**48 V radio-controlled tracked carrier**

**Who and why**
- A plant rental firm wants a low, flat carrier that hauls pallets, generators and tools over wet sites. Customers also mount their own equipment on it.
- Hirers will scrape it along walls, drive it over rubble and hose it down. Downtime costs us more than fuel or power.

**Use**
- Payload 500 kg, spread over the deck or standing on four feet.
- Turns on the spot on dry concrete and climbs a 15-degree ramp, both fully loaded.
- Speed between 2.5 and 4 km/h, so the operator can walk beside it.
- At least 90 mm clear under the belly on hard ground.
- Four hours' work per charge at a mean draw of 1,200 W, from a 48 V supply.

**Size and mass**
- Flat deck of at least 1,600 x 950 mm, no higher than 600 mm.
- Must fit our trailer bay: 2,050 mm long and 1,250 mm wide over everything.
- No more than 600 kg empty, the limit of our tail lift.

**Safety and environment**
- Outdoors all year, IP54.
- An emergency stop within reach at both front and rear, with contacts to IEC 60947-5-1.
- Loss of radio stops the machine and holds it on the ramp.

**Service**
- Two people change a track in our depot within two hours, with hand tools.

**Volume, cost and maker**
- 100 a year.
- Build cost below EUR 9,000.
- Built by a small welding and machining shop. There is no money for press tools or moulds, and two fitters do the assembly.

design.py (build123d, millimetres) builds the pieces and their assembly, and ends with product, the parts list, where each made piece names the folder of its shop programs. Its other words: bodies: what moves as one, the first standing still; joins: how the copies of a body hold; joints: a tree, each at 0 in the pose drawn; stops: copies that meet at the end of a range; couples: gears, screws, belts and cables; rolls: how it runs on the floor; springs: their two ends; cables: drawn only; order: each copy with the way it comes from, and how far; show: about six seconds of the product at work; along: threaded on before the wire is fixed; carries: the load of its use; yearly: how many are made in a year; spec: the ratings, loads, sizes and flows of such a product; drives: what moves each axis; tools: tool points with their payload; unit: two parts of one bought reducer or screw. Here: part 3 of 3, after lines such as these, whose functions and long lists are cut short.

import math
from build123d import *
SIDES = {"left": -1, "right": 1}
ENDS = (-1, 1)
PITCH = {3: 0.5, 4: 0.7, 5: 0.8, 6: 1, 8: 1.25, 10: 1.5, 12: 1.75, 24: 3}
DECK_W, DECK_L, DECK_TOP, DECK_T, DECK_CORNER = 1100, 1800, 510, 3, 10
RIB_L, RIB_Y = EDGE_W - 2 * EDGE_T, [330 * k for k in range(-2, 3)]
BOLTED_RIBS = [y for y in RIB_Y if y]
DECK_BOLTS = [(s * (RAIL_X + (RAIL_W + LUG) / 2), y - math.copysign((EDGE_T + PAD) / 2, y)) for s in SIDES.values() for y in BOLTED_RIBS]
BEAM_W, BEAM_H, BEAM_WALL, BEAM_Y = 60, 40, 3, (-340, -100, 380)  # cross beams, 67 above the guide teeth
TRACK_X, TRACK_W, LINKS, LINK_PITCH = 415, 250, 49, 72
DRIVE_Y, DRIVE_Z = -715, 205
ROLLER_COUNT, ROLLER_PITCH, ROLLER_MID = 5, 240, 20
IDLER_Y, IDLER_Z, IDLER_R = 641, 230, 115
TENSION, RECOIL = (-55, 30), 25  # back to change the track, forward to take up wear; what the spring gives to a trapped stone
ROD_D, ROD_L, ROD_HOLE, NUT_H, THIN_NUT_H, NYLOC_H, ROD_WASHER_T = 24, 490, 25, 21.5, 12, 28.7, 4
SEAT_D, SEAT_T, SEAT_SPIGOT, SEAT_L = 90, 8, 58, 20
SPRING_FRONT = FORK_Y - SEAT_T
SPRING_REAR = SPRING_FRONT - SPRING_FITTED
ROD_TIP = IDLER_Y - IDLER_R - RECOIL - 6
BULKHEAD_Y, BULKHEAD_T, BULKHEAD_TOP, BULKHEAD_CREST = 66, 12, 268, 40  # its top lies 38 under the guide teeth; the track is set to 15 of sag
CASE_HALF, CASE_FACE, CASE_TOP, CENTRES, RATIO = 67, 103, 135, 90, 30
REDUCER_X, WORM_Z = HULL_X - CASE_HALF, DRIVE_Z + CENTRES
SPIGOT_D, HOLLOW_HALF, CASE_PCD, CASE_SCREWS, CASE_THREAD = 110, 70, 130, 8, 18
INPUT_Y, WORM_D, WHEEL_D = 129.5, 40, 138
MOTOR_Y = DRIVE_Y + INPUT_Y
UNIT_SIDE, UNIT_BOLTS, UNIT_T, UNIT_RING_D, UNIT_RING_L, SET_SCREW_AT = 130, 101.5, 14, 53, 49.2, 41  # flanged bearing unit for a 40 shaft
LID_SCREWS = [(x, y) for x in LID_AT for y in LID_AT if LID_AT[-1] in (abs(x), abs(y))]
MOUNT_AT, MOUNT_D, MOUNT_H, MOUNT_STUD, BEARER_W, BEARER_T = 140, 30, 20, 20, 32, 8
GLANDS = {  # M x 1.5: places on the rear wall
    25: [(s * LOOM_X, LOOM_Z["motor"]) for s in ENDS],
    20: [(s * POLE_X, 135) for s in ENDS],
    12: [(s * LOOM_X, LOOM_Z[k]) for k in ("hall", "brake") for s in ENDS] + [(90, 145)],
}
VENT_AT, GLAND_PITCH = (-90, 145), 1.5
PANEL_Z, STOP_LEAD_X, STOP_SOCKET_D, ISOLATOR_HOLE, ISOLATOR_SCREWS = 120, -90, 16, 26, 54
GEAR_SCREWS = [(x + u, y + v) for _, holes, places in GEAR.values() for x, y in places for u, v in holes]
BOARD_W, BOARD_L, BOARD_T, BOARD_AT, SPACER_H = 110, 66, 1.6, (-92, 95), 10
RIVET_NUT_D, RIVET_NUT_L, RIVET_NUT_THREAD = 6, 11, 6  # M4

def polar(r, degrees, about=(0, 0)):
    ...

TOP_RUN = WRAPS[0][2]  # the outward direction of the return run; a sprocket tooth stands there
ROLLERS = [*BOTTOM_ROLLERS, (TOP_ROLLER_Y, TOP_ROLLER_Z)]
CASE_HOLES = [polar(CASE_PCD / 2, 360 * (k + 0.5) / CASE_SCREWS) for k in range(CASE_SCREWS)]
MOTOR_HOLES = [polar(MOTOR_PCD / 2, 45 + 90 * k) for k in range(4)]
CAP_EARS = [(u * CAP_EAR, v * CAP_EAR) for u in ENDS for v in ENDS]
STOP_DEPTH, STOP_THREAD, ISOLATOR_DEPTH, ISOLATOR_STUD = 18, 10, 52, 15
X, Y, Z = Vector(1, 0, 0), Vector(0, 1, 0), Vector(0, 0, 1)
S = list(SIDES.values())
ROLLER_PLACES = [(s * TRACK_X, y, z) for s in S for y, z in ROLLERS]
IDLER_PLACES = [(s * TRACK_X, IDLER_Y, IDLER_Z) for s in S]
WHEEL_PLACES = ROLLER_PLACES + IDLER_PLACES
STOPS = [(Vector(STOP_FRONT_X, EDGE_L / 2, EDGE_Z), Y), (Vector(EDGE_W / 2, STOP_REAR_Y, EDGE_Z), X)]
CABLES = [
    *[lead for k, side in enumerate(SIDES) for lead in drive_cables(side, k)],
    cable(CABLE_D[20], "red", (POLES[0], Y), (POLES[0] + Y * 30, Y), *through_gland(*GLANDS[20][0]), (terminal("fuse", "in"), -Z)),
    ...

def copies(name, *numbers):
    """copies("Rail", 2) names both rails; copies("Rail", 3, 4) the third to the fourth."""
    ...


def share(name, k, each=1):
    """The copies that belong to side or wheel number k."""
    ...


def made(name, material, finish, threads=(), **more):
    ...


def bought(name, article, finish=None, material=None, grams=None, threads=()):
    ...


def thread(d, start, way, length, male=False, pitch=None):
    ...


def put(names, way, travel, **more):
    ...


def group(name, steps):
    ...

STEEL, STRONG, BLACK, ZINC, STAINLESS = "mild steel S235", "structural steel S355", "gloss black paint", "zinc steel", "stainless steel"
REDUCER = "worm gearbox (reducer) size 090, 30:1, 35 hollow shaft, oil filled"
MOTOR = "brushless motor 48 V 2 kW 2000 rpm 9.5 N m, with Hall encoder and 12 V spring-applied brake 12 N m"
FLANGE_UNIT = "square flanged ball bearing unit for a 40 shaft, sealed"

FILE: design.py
WHEEL_BEARING = "deep groove ball bearing 6205-2RS C3, 25 x 52 x 15"
STOP = "emergency stop button 22 mm, short body, latching, normally closed, 10 A, IP67 with panel gasket and sealed leads"
ANTENNA = "radio antenna 2.4 GHz, IP67"
AXLE_BOLT, SHAFT_BOLT = "Axle bolt with thread lock", "Shaft bolt with thread lock"

PIECES = {
    **{name: piece for names, material in (
        (("Floor", "Side wall", "Post", "Rail", "Rail lug", "Upper cross member", "Lower cross member", "Rear panel", "Bumper", "Box bearer", "Battery tray",
          "Charge bracket", "Clamp pad", "Bearing stay", "Tie", "Beam cover", "Deck sheet", "Deck side tube", "Deck right tube", "Deck front tube", "Deck rear tube",
          "Deck rib", "Deck pad", "Button guard", "Battery strap", "Box shell", "Gland wall", "Switch panel", "Box rim", "Box lid"), STEEL),
        (("Cross beam", "Reducer plate", "Inner side plate", "Outer side plate", "Beam web", "Idler cover", "Beam gusset", "Spring bulkhead", "Fork leg", "Fork back"), STRONG),
        (("Roller", "Idler"), "ductile iron"), (("Sprocket",), "alloy steel 42CrMo4")) for one in names for name, piece in made(one, material, BLACK).items()},
    **made("Axle", "steel C45", "blackened steel"),
    **made("Drive shaft", "alloy steel 42CrMo4", "blackened steel"),
    **made("Roller collar", "steel C45", "blackened steel"),
    **made("Idler collar", "steel C45", "blackened steel"),
    **made("Slide bush", "steel C45", ZINC),
    **made("Spring seat", "steel C45", ZINC),
    **made("End washer", STRONG, ZINC),
    **made("Recoil spring", "spring steel", BLACK),
    **made("Gear plate", "aluminium 5052-H32", "aluminium"),
    **made("Battery mat", "rubber EPDM", "black rubber"),
    **made("Lid gasket", "foam", "black rubber"),  # closed-cell EPDM
    **made("Strap cushion", "foam", "black rubber"),
    **made("Clamp half", "PP", "black plastic"),
    **made("Mixing board", "FR4", "green plastic"),

    **bought("Track", "endless rubber track 250 x 72 x 49 with steel cores and cords", "#34363c rubber", "rubber NR", LINKS * 1230),
    **bought("Reducer case", REDUCER, "#2456a8 paint", "aluminium A380", 6000, [
        *[thread(10, (x * CASE_HALF, y, z), X * -x, CASE_THREAD) for x in ENDS for y, z in CASE_HOLES],
        *[thread(8, (x, INPUT_Y, CENTRES + z), -Y, 16) for x, z in MOTOR_HOLES],
        *[thread(6, (x, -CASE_FACE, CENTRES + z), Y, 14) for x, z in CAP_EARS]]),
    **bought("Reducer cap", REDUCER, "black rubber", "rubber NBR", 40),
    **bought("Worm", REDUCER, "steel", "case-hardening steel 16MnCr5", 1700),
    **bought("Worm wheel", REDUCER, "bronze", "phosphor bronze", 4200),
    **bought("Worm bearing", REDUCER, "steel", "bearing steel 100Cr6", 170),
    **bought("Worm wheel bearing", REDUCER, "steel", "bearing steel 100Cr6", 310),
    **bought("Input seal", REDUCER, "black rubber", "rubber NBR", 20),
    **bought("Output seal", REDUCER, "black rubber", "rubber NBR", 40),
    **bought("Motor housing", MOTOR, "black paint", "aluminium A380", 2000),
    **bought("Motor stator", MOTOR, "copper", "electrical steel M400-50A", 4200),
    **bought("Motor rotor", MOTOR, "steel", "steel C45", 3400),
    **bought("Motor bearing", MOTOR, "steel", "bearing steel 100Cr6", 90),
    **bought("Hall encoder", MOTOR, "green plastic", "FR4", 30),
    **bought("Motor brake", MOTOR, "zinc steel", STEEL, 1900),
    **bought("Brake cover", MOTOR, "black paint", "aluminium A380", 300),
    **bought("Flange bearing housing", FLANGE_UNIT, "black paint", "cast iron", 1550),
    **bought("Flange bearing ring", FLANGE_UNIT, "steel", "bearing steel 100Cr6", 350, [thread(8, (UNIT_RING_D / 2, 0, SET_SCREW_AT), -X, 6.5)]),
    **bought("Bearing set screw", "ISO4026 M8x8"),  # two come with each unit; one is drawn
    **bought("Bearing inner ring", WHEEL_BEARING, "steel", "bearing steel 100Cr6", 45),
    **bought("Bearing outer ring", WHEEL_BEARING, "steel", "bearing steel 100Cr6", 85),
    **bought("Wheel seal", "radial shaft seal 32 x 52 x 7, double lip", "black rubber", "rubber NBR", 16),
    **bought("Reducer key", "parallel key DIN 6885 A 10 x 8 x 90", "steel", "steel C45", 55),
    **bought("Sprocket key", "parallel key DIN 6885 A 10 x 8 x 50", "steel", "steel C45", 30),
    **bought("Motor key", "parallel key DIN 6885 A 8 x 7 x 40", "steel", "steel C45", 17),
    **bought("Tension rod", f"ROD M24x{ROD_L}"),
    **bought("Tension nut", "ISO4032 M24"),
    **bought("Lock nut", "ISO4035 M24"),
    **bought("Stop nut", "ISO7040 M24"),
    **bought("Recoil nut", "ISO7040 M24"),
    **bought("Spring nut", "ISO7040 M24"),
    **bought("Tension washer", "ISO7089 M24"),
    **bought(AXLE_BOLT, "ISO4017 M12x30"),
    **bought(SHAFT_BOLT, "ISO4017 M12x30"),
    **bought("Deck bolt with thread lock", "ISO4017 M12x25"),
    **bought("Axle washer", "ISO7089 M12"),
    **bought("Deck washer", "ISO7089 M12"),
    **bought("Bearing bolt", "ISO4017 M12x40"),
    **bought("Bearing washer", "ISO7089 M12"),
    **bought("Bearing nut", "ISO7040 M12"),
    **bought("Reducer bolt with thread lock", "ISO4017 M10x25"),
    **bought("Motor screw with thread lock", "ISO4762 M8x25"),
    **bought("Strap screw", "ISO7380 M8x20", STAINLESS),
    **bought("Strap nut", "ISO7040 M8", STAINLESS),
    **bought("Mount nut with thread lock", "ISO4032 M8"),
    **bought("Mount sealing washer", "bonded sealing washer M8, 8.7 x 14 x 1", STAINLESS, "stainless steel 304", 1),
    **bought("Lid sealing washer", "bonded sealing washer M5, 5.7 x 10 x 1", STAINLESS, "stainless steel 304", 0.4),
    **bought("Lid sleeve", "spacer sleeve 5.3 x 8 x 2", STAINLESS, "stainless steel 304", 0.45),
    **bought("Rivet nut", "blind rivet nut M4, knurled, flush head", ZINC, STEEL, 1, [thread(4, (0, 0, -RIVET_NUT_L), Z, RIVET_NUT_THREAD)]),
    **bought("Lid screw with nylon patch", "ISO7380 M5x12", STAINLESS),
    **bought("Isolator screw with nylon patch", "ISO7380 M5x12", STAINLESS),
    **bought("Gear screw with nylon patch", "ISO4762 M4x10"),
    **bought("Board screw with thread lock", "ISO7380 M3x6"),
    **bought("Clamp screw with nylon patch", "ISO4762 M5x45", STAINLESS),
    **bought("Antenna screw with nylon patch", "ISO4762 M4x16", STAINLESS),
    **bought("Clip screw with nylon patch", "ISO7380 M6x16", STAINLESS),
    **bought("Plug screw with nylon patch", "ISO4762 M4x30", STAINLESS),
    **bought("Rail plug", "ribbed tube plug 90 x 60", "#8b8e92 plastic", "LDPE", 28),
    **bought("Beam plug", "ribbed tube plug 60 x 40", "black plastic", "LDPE", 15),
    **bought("Box mount", "rubber bobbin mount 30 x 20 with steel ends, two studs M8 x 20", "black rubber", "rubber NR", 45,
             [thread(8, (0, 0, 0), -Z, MOUNT_STUD, male=True), thread(8, (0, 0, MOUNT_H), Z, MOUNT_STUD, male=True)]),
    **bought("Board spacer", "hexagon spacer M3 x 10, male and female", "brass", "brass C360", 2,
             [thread(3, (0, 0, 0), -Z, 6, male=True), thread(3, (0, 0, SPACER_H), -Z, 7)]),
    **bought("Battery", "LiFePO4 battery 48 V (51.2 V) 100 Ah, IP65, with BMS protection and thermistor", "dark grey paint", "steel DC01", 42000),
    **bought("Motor driver", "brushless motor driver 48 V, 50 A, 100 A peak, with Hall inputs, ready and speed outputs", "black anodised aluminium", "aluminium 6063-T6", 1000),
    **bought("Contactor", "DC contactor 48 V 200 A, 12 V coil, with precharge resistor", "black plastic", "PBT-GF30 V0", 430),
    **bought("Main fuse", "ANL fuse 130 A 80 V in its holder", "black plastic", "PBT-GF30 V0", 150),
    **bought("Control fuse", "blade fuse 7.5 A 80 V in its holder", "black plastic", "PBT-GF30 V0", 25),
    **bought("Minus terminal", "insulated M8 terminal post 250 A", "black plastic", "PBT-GF30 V0", 70),
    **bought("Converter", "DC-DC converter 48 V to 12 V 10 A, fused", "aluminium", "aluminium A380", 260),
    **bought("Radio receiver", "radio receiver 2.4 GHz 5 V, 6 channels, fail-safe, with antenna socket", "black plastic", "ABS", 20),
    **bought("Emergency stop button", STOP, "red plastic", "PA6", 30, [thread(22, (0, 0, 0), -Z, STOP_THREAD, male=True, pitch=1)]),
    **bought("Button nut", "panel nut M22 x 1", "nickel", "brass C360", 8, [thread(22, (0, 0, 0), Z, 4, pitch=1)]),
    **bought("Access plug", "blanking grommet for a 36 hole", "black rubber", "rubber EPDM", 5),
    **bought("Stop socket", "keyed two-pole panel socket 12 A, IP67, M16 x 1.5", "nickel", "brass C360", 20,
             [thread(STOP_SOCKET_D, (0, 0, 0), -Z, 8, male=True, pitch=GLAND_PITCH)]),
    **bought("Isolator", "battery isolator switch 48 V 250 A, IP65 with panel gasket and brass inserts", "red plastic", "PA6-GF30 V0", 220,
             [thread(5, (end * ISOLATOR_SCREWS / 2, 0, 0), -Z, 10) for end in ENDS]),
    **{name: piece for kind, d in (("Motor", 25), ("Battery", 20), ("Signal", 12)) for name, piece in bought(
        f"{kind} gland", f"cable gland M{d} x 1.5, IP68", "black plastic", "PA6", d, [thread(d, (0, 0, 0), -Z, 8, male=True, pitch=GLAND_PITCH)]).items()},
    **bought("Breather vent", "membrane vent plug M12 x 1.5, IP68", "black plastic", "PA6", 3, [thread(12, (0, 0, 0), -Z, 8, male=True, pitch=GLAND_PITCH)]),
    **bought("Cable holder", "snap-in cable holder for an 8 hole in sheet to 2.5", "black plastic", "PA6", 3),
    **bought("Grommet", "cable grommet 20 x 14", "black rubber", "rubber EPDM", 3),
    **bought("Antenna base", ANTENNA, "white plastic", "ASA", 40),
    **bought("Antenna stub", ANTENNA, "black rubber", "TPE", 3),
    **bought("Antenna coupler", "sealed coaxial cable coupler on a magnet foot, with boot", "white plastic", "brass C360", 45),
    **bought("Lead clip", "screw-on cable clip 5", "white plastic", "PA6", 6),
    **bought("Charge plug", "two-pole charge plug 50 A, keyed, with boot", "#d8d8d4 plastic", "PC", 60),
}

PER_SIDE = len(ROLLERS)
WHEEL_NAMES = [f"{side} {'top roller' if k == ROLLER_COUNT else f'roller {k + 1}'}" for side in SIDES for k in range(PER_SIDE)] + [f"{side} idler" for side in SIDES]
WHEEL_COPIES = copies("Roller", len(ROLLER_PLACES)) + copies("Idler", 2)
WHEEL_COLLARS = [share("Roller collar", k, 2) for k in range(len(ROLLER_PLACES))] + [share("Idler collar", k, 2) for k in range(2)]
WHEEL_SIDES = [k for k in range(2) for _ in ROLLERS] + [0, 1]
IDLERS = range(len(ROLLER_PLACES), len(WHEEL_PLACES))
REDUCER_PARTS = {"Reducer case": 1, "Reducer cap": 1, "Worm": 1, "Worm wheel": 1, "Worm bearing": 2, "Worm wheel bearing": 2, "Input seal": 1, "Output seal": 2}
MOTOR_PARTS = {"Motor housing": 1, "Motor stator": 1, "Motor rotor": 1, "Motor bearing": 2, "Hall encoder": 1, "Motor brake": 1, "Brake cover": 1}


def shares(parts, k):
    return [copy for name, each in parts.items() for copy in share(name, k, each)]


BODIES = {"frame": ["Floor-1"]}
for k, side in enumerate(SIDES):
    BODIES[f"{side} sprocket"] = shares({"Sprocket": 1, "Drive shaft": 1, "Worm wheel": 1, "Reducer key": 1, "Sprocket key": 1,
                                         "Flange bearing ring": 1, "Bearing set screw": 1, "End washer": 2, SHAFT_BOLT: 2}, k)
    BODIES[f"{side} rotor"] = shares({"Motor rotor": 1, "Worm": 1, "Motor key": 1}, k)
    BODIES[f"{side} rod"] = shares({"Tension rod": 1, "Stop nut": 1, "Recoil nut": 1, "Spring nut": 1}, k) + [f"Spring seat-{2 * k + 1}"]
    BODIES[f"{side} fork"] = (shares({"Fork back": 1, "Fork leg": 2, "Idler collar": 2, "Slide bush": 2}, k)
                              + shares({"Axle": 1, "Bearing inner ring": 2, AXLE_BOLT: 2}, IDLERS[k]) + [f"Spring seat-{2 * k + 2}"])
    BODIES[f"{side} tension nut"], BODIES[f"{side} lock nut"] = share("Tension nut", k), share("Lock nut", k)
for k, name in enumerate(WHEEL_NAMES):
    BODIES[name] = [WHEEL_COPIES[k], *shares({"Bearing outer ring": 2, "Wheel seal": 2}, k)]


def joins(kind, firsts, seconds):
    return [[a, b, kind] for a in firsts for b in seconds]


def side_welds(k):
    """MIG fillets of one side of the frame."""
    plate, wall, rail, inner, outer, web = (f"{name}-{k + 1}" for name in ("Reducer plate", "Side wall", "Rail", "Inner side plate", "Outer side plate", "Beam web"))
    posts = share("Post", k, 2)
    return [*joins("weld", [plate], ["Floor-1", wall, "Upper cross member-1", rail, f"Tie-{k + 1}"]),
            *joins("weld", [wall], ["Floor-1", *copies("Cross beam", len(BEAM_Y)), *copies("Box bearer", 2), "Bumper-1", rail]),
            *[[post, beam, "weld"] for post, beam in zip(posts, copies("Cross beam", 2, 3))],
            *joins("weld", [rail], posts + share("Rail lug", k, len(BOLTED_RIBS))),
            *[[pad, post, "weld"] for pad, post in zip(share("Clamp pad", k, 2), posts)],
            [inner, f"Tie-{k + 1}", "weld"], *joins("weld", [f"Bearing stay-{k + 1}"], [plate, inner]),
            *joins("weld", [inner, outer], [web, f"Beam cover-{k + 1}", f"Idler cover-{k + 1}", f"Spring bulkhead-{k + 1}", *copies("Cross beam", len(BEAM_Y))]),
            [f"Spring bulkhead-{k + 1}", web, "weld"], *joins("weld", [f"Beam gusset-{k + 1}"], [inner, f"Cross beam-{len(BEAM_Y)}"])]


DECK_ENDS, DECK_SIDES, DECK_RIBS = ["Deck front tube-1", "Deck rear tube-1"], ["Deck side tube-1", "Deck right tube-1"], copies("Deck rib", len(RIB_Y))
STOP_TUBES = ["Deck front tube-1", "Deck right tube-1"]
BOX_ENDS = ["Gland wall-1", "Switch panel-1"]
JOINS = [
    *side_welds(0), *side_welds(1),
    *joins("weld", ["Floor-1"], [*copies("Cross beam", len(BEAM_Y)), "Lower cross member-1", "Battery tray-1"]),
    *joins("weld", ["Rear panel-1"], ["Upper cross member-1", "Lower cross member-1"]),
    ["Charge bracket-1", "Reducer plate-2", "weld"],
    *joins("weld", DECK_SIDES, DECK_ENDS + DECK_RIBS),
    *joins("weld", ["Deck sheet-1"], DECK_SIDES + DECK_ENDS + DECK_RIBS),  # stitched from below
    *[[pad, DECK_RIBS[RIB_Y.index(y)], "weld"] for pad, y in zip(copies("Deck pad", len(DECK_BOLTS)), BOLTED_RIBS * 2)],
    *[join for n, tube in enumerate(STOP_TUBES, 1) for join in ([f"Button guard-{n}", tube, "weld"], [f"Access plug-{n}", tube, "snap"])],
    *joins("weld", ["Box shell-1"], BOX_ENDS), *joins("weld", ["Box rim-1"], ["Box shell-1", *BOX_ENDS]),  # tight all round
    *[join for k in range(2) for join in joins("weld", share("Fork leg", k, 2), [f"Fork back-{k + 1}"])],
    *[join for k in range(2) for join in joins("press", share("Rail plug", k, 2), [f"Rail-{k + 1}"])],
    *[[plug, beam, "press"] for plug, beam in zip(copies("Beam plug", 2 * len(BEAM_Y)), 2 * copies("Cross beam", len(BEAM_Y)))],
    ["Grommet-1", "Side wall-2", "snap"], ["Grommet-2", "Deck front tube-1", "snap"],
    ["Cable holder-1", "Bearing stay-2", "snap"], ["Cable holder-2", "Side wall-2", "snap"],
    *joins("crimp", copies("Rivet nut", 2), ["Deck rear tube-1"]),  # upset behind the wall with a rivet nut tool
    *joins("crimp", copies("Rivet nut", 3, 4), ["Charge bracket-1"]),
    *[join for k, collars in enumerate(WHEEL_COLLARS) for join in joins("glue", collars, [f"Axle-{k + 1}"])],  # retaining compound, which also seals the gap
    *[join for k in range(2) for join in joins("glue", share("Strap cushion", k, 2), [f"Battery strap-{k + 1}"])],  # laid on the battery, sticky side up
    *[join for k, wheel in enumerate(WHEEL_COPIES) for join in joins("press", shares({"Bearing outer ring": 2, "Wheel seal": 2}, k), [wheel])],
    ["Battery mat-1", "Battery tray-1", "glue"],
    ["Antenna coupler-1", "Upper cross member-1", "magnet"],
]


def hinge(name, on, point, axis):
    return {"name": name, "type": "hinge", "on": on, "moves": name, "at": list(point), "axis": list(axis)}


def rod_nut(name, side, y, way, travel, **more):
    """It backs off from the bulkhead along the tension rod."""
    return {"name": f"{side} {name}", "type": "screw", "on": f"{side} rod", "moves": f"{side} {name}", "at": [SIDES[side] * TRACK_X, y, IDLER_Z],
            "axis": list(way), "pitch": PITCH[ROD_D], "range": [0, travel * TURN_A_MM], **more}


TURN_A_MM = 360 / PITCH[ROD_D]
TENSION_NUT_Y, LOCK_NUT_Y = BULKHEAD_Y + ROD_WASHER_T, BULKHEAD_Y - BULKHEAD_T
TENSION_NUT_WAY, LOCK_NUT_WAY = SPRING_REAR - SEAT_T - NYLOC_H - TENSION_NUT_Y - NUT_H, LOCK_NUT_Y - ROD_TIP + ROD_L + 1

JOINTS = [
    *[hinge(f"{side} sprocket", "frame", (s * TRACK_X, DRIVE_Y, DRIVE_Z), -X) for side, s in SIDES.items()],
    *[hinge(f"{side} rotor", "frame", (s * REDUCER_X, MOTOR_Y, WORM_Z), Y) for side, s in SIDES.items()],
    *[{"name": f"{side} tension", "type": "slide", "on": "frame", "moves": f"{side} rod", "at": [s * TRACK_X, BULKHEAD_Y, IDLER_Z], "axis": list(Y),
       "range": list(TENSION), "after": {f"{side} tension nut": -TENSION[0] * TURN_A_MM, f"{side} lock nut": TENSION[1] * TURN_A_MM}} for side, s in SIDES.items()],
    *[rod_nut("tension nut", side, TENSION_NUT_Y, Y, TENSION_NUT_WAY) for side in SIDES],
    *[rod_nut("lock nut", side, LOCK_NUT_Y, -Y, LOCK_NUT_WAY, comes_out=True) for side in SIDES],
    *[{"name": f"{side} recoil", "type": "slide", "on": f"{side} rod", "moves": f"{side} fork", "at": list(IDLER_PLACES[k]), "axis": list(Y),
       "range": [-RECOIL, 0]} for k, side in enumerate(SIDES)],
    *[hinge(name, name.replace("idler", "fork") if k in IDLERS else "frame", WHEEL_PLACES[k], -X) for k, name in enumerate(WHEEL_NAMES)],
]


def wheel_steps(k):
    """Bearings, collars and seals go on from both ends of the axle."""
    ends = [(f"Bearing inner ring-{n}", f"Bearing outer ring-{n}", f"Wheel seal-{n}", collar, X * end)
            for n, collar, end in zip((2 * k + 1, 2 * k + 2), WHEEL_COLLARS[k], ENDS)]
    return group(WHEEL_NAMES[k], [
        {"put": [f"Axle-{k + 1}"]}, put(list(ends[0][:2]), -X, 60), put(WHEEL_COPIES[k], X, 160), put(list(ends[1][:2]), X, 60),
        *[step for _, _, seal, collar, way in ends for step in (put(seal, way, 40), put(collar, way, 40))]])


def side_steps(side, k):
    """Running gear and drive of one side."""
    out, n = X * SIDES[side], k + 1
    steps = []
    for wheel in range(k * PER_SIDE, n * PER_SIDE):
        steps += [wheel_steps(wheel), put("@" + WHEEL_NAMES[wheel], Z if wheel % PER_SIDE == ROLLER_COUNT else -Z, 180)]
        steps += [put(f"{name}-{2 * wheel + m}", X * end, 40) for m, end in zip((1, 2), ENDS) for name in ("Axle washer", AXLE_BOLT)]
    steps += [
        group(f"{side} yoke", [{"put": [f"Fork back-{n}"]}, put(share("Fork leg", k, 2), Y, 30)]),
        group(f"{side} tensioner", [  # a press shortens the spring while its nut is run up
            {"put": [f"Tension rod-{n}"]}, *[put(name, Y, 140) for name in (f"Recoil nut-{n}", f"Spring seat-{2 * n}", f"@{side} yoke", f"Stop nut-{n}")],
            *[put(name, -Y, ROD_L) for name in (f"Recoil spring-{n}", f"Spring seat-{2 * n - 1}", f"Spring nut-{n}", f"Tension nut-{n}", f"Tension washer-{n}")]]),
        put(f"@{side} tensioner", Y, 720), put(f"Lock nut-{n}", -Y, 56), wheel_steps(IDLERS[k]), put(f"@{side} idler", Y, 200),
        *[put(name, X * end, 40) for m, end in zip((1, 2), ENDS) for name in (f"Slide bush-{2 * k + m}", f"{AXLE_BOLT}-{2 * IDLERS[k] + m}")],
        group(f"{side} gear motor", [{"put": shares(MOTOR_PARTS, k)}, put(f"Motor key-{n}", X, 20), put(shares(REDUCER_PARTS, k), -Y, 80),
                                     put(share("Motor screw with thread lock", k, 4), Y, 320)]),
        {"put": [f"@{side} gear motor"], "path": [list(out * -4), [0, 0, -48], [0, -600, 0]]},
        put(share("Reducer bolt with thread lock", k, CASE_SCREWS), out, 30),
        group(f"{side} shaft", [{"put": [f"Drive shaft-{n}"]}, put(f"Reducer key-{n}", (0, *polar(1, TOP_RUN)), 20)]),
        put(f"@{side} shaft", out, 420), put(f"End washer-{2 * n - 1}", -out, 20), put(f"{SHAFT_BOLT}-{2 * n - 1}", -out, 35),
        put([f"Flange bearing housing-{n}", f"Flange bearing ring-{n}"], out, 160),
        put(share("Bearing bolt", k, 4), out, 60), *[put(share(name, k, 4), -out, 30) for name in ("Bearing washer", "Bearing nut")],
        put([f"Bearing set screw-{n}", f"Sprocket key-{n}"], (0, *polar(1, TOP_RUN)), 20), put(f"Sprocket-{n}", out, 120),
        put(f"End washer-{2 * n}", out, 20), put(f"{SHAFT_BOLT}-{2 * n}", out, 40)]
    return steps


FRAME_STEPS = [
    {"put": ["Floor-1"]},
    *[put(names, Z, 300) for names in (copies("Cross beam", len(BEAM_Y)), "Lower cross member-1", "Battery tray-1", copies("Reducer plate", 2),
                                       copies("Side wall", 2), copies("Post", 4), copies("Box bearer", 2), "Bumper-1", "Upper cross member-1", copies("Rail", 2))],
    *[step for k, s in enumerate(S) for step in (
        put(share("Rail lug", k, len(BOLTED_RIBS)), X * s, 60), put(f"Tie-{k + 1}", X * s, 120),
        *[put(f"{name}-{k + 1}", X * s, 240) for name in ("Inner side plate", "Beam web", "Outer side plate")],
        put(f"Spring bulkhead-{k + 1}", Z, 140), *[put(f"{name}-{k + 1}", Z, 60) for name in ("Beam cover", "Idler cover", "Beam gusset", "Bearing stay")],
        put(share("Clamp pad", k, 2), X * -s, 30))],
    put("Rear panel-1", -Y, 60), put("Charge bracket-1", -Y, 30),
]
DECK_STEPS = [
    {"put": ["Deck rear tube-1"]}, put(DECK_SIDES, -Z, 80), put("Deck front tube-1", -Z, 80), put(DECK_RIBS, -Z, 80),
    put(copies("Deck pad", len(DECK_BOLTS)), -Z, 40), put(copies("Button guard", 2), -Z, 40), put("Deck sheet-1", Z, 40), put("Grommet-2", -Y, 20),
    *[step for n, (_, way) in enumerate(STOPS, 1) for step in (
        put(f"Emergency stop button-{n}", way, 40), put(f"Button nut-{n}", -way, 40), put(f"Access plug-{n}", -way, 20))],
    put(copies("Rivet nut", 2), -Y, 20), put(["Antenna base-1", "Antenna stub-1"], -Y, 40), put(copies("Antenna screw with nylon patch", 2), -Y, 40),
]
BOX_STEPS = [
    {"put": ["Box shell-1"]}, put("Gland wall-1", -Y, 30), put("Switch panel-1", Y, 30), put("Box rim-1", Z, 30),
    group("gear", [
        {"put": ["Gear plate-1"]}, put([*copies("Motor driver", 2), "Contactor-1", "Main fuse-1", "Minus terminal-1", "Converter-1", "Radio receiver-1",
                                        "Control fuse-1"], Z, 90),
        put(copies("Gear screw with nylon patch", len(GEAR_SCREWS)), Z, 90), put(copies("Board spacer", 4), Z, 30), put("Mixing board-1", Z, 90),
        put(copies("Board screw with thread lock", 4), Z, 30)]),
    put("@gear", Z, 200),
    put([*copies("Motor gland", 2), *copies("Battery gland", 2), *copies("Signal gland", len(GLANDS[12])), "Breather vent-1"], -Y, 30),
    put("Stop socket-1", Y, 30), {"put": ["Isolator-1"], "path": [[0, -66, 0], [0, 0, 120]]}, put(copies("Isolator screw with nylon patch", 2), Y, 30),
]
ORDER = [
    *FRAME_STEPS,
    *[put([f"Rail plug-{n}", f"Rail plug-{n + 2}"], Y * end, 40) for n, end in zip((1, 2), ENDS)],
    *[put(share("Beam plug", k, len(BEAM_Y)), X * s, 40) for k, s in enumerate(S)],
    put(["Grommet-1", "Cable holder-2"], X, 20), put("Cable holder-1", Z, 20),
    *side_steps("left", 0), *side_steps("right", 1),
    *[step for k, s in enumerate(S) for step in (
        *[put(share("Clamp half", k, 4)[half::2], X * -s, 30) for half in (0, 1)], put(share("Clamp screw with nylon patch", k, 4), X * -s, 50))],
    put("Battery mat-1", Z, 400), put("Battery-1", Z, 400), put(copies("Strap cushion", 4), Z, 80), put(copies("Battery strap", 2), Z, 400),
    put(copies("Strap screw", 4), -Z, 30), put(copies("Strap nut", 4), Z, 30),
    put(copies("Box mount", 4), Z, 40), put(copies("Mount sealing washer", 4), Z, 40), group("control box", BOX_STEPS), put("@control box", Z, 260),
    put(copies("Mount nut with thread lock", 4), Z, 200), put("Lid gasket-1", Z, 60), put(copies("Lid sleeve", len(LID_SCREWS)), Z, 30), put("Box lid-1", Z, 60),
    *[put(copies(name, len(LID_SCREWS)), Z, 30) for name in ("Lid sealing washer", "Lid screw with nylon patch")],
    put("Antenna coupler-1", Z, 120), put("Lead clip-1", -Y, 30), put("Clip screw with nylon patch-1", -Y, 30),
    put(copies("Rivet nut", 3, 4), -Y, 20), put("Charge plug-1", -Y, 30), put(copies("Plug screw with nylon patch", 2), -Y, 30),
    {"put": copies("Track", 2), "in_place": "wound"},  # endless: levered over sprocket and idler with the hull on stands and the forks drawn back
    group("deck", DECK_STEPS), put("@deck", Z, 100),
    put(copies("Deck washer", len(DECK_BOLTS)), -Z, 20), put(copies("Deck bolt with thread lock", len(DECK_BOLTS)), -Z, 40),
]

# 9.5 N m x 30 x 0.78, twice that at peak and 285 from rest; 67 rpm, 3.2 km/h. Loaded, a turn on dry concrete takes 210 N m, and a slope of 15 degrees 203
PAYLOAD_KG, RATED, PEAK, SPEED = 500, 220, 440, 400
product = {
    "name": "48 V radio-controlled tracked carrier robot chassis",
    "yearly": 100,
    "pieces": PIECES,
    "bodies": BODIES,
    "joins": JOINS,
    "joints": JOINTS,
    "stops": [*[{"joint": f"{side} tension", "at": end, "between": [f"Slide bush-{2 * k + 1}", ("Outer side plate-1", "Inner side plate-2")[k]]}
                for k, side in enumerate(SIDES) for end in TENSION],
              *[stop for k, side in enumerate(SIDES) for stop in (
                  {"joint": f"{side} recoil", "at": 0, "between": [f"Fork back-{k + 1}", f"Stop nut-{k + 1}"]},
                  {"joint": f"{side} recoil", "at": -RECOIL, "between": [f"Spring seat-{2 * k + 2}", f"Recoil nut-{k + 1}"]},
                  {"joint": f"{side} tension nut", "at": 0, "between": [f"Tension nut-{k + 1}", f"Tension washer-{k + 1}"]},
                  {"joint": f"{side} tension nut", "at": TENSION_NUT_WAY * TURN_A_MM, "between": [f"Tension nut-{k + 1}", f"Spring nut-{k + 1}"]},
                  {"joint": f"{side} lock nut", "at": 0, "between": [f"Lock nut-{k + 1}", f"Spring bulkhead-{k + 1}"]})]],
    "couples": [
        *[{"follows": f"{side} rotor", "drive": f"{side} sprocket", "ratio": -RATIO, "between": [f"Worm-{k + 1}", f"Worm wheel-{k + 1}"], "unit": True}
          for k, side in enumerate(SIDES)],
        *[{"follows": name, "drive": name.split()[0] + " sprocket", "between": [wheel, f"Sprocket-{k + 1}"], "belt": f"Track-{k + 1}"}
          for name, wheel, k in zip(WHEEL_NAMES, WHEEL_COPIES, WHEEL_SIDES)]],
    "springs": [{"copy": f"Recoil spring-{k + 1}", "from": [f"{side} rod", [s * TRACK_X, SPRING_REAR, IDLER_Z]], "to": [f"{side} fork", [s * TRACK_X, SPRING_FRONT, IDLER_Z]]}
                for k, (side, s) in enumerate(SIDES.items())],
    "drives": [{"joint": f"{side} sprocket", "by": [f"Motor stator-{k + 1}", f"Motor rotor-{k + 1}"], "rated": RATED, "peak": PEAK, "speed": SPEED, "brake": True}
               for k, side in enumerate(SIDES)],
    "rolls": {"along": list(Y), "wheels": []},  # it runs on its two tracks, and steers by the difference of their speeds
    "tools": [{"on": "Deck sheet-1", "at": [0, 0, DECK_TOP], "payload_kg": PAYLOAD_KG}],  # spread over the deck or on four feet, never on one point
    "carries": [{"on": ["Deck sheet-1"], "newtons": PAYLOAD_KG * 9.81}],
    "cables": CABLES,
    "order": ORDER,  # the weldments are painted before anything else goes on, and the cables are laid before the lid
    "show": [{"move": {"roll": 700, "left sprocket": 318, "right sprocket": 318}, "seconds": 1.5},
             {"move": {"left sprocket": 498, "right sprocket": 138}, "seconds": 1}, {"move": {"left sprocket": 318, "right sprocket": 318}, "seconds": 1},
             {"move": {"roll": 0, "left sprocket": 0, "right sprocket": 0}, "seconds": 1.5},
             {"move": {"left recoil": -RECOIL, "right recoil": -RECOIL}, "seconds": 0.5}, {"move": {"left recoil": 0, "right recoil": 0}, "seconds": 0.5}],
    "spec": {"size": [DECK_L, DECK_W, DECK_TOP], "volts": 48, "ip": 54, "use": "vehicle, outdoor",
             "watts": 1200, "run_hours": 4,  # the mean draw, loaded on level ground; both motors at their rating take 4.6 kW
             "grams": 530000},
}
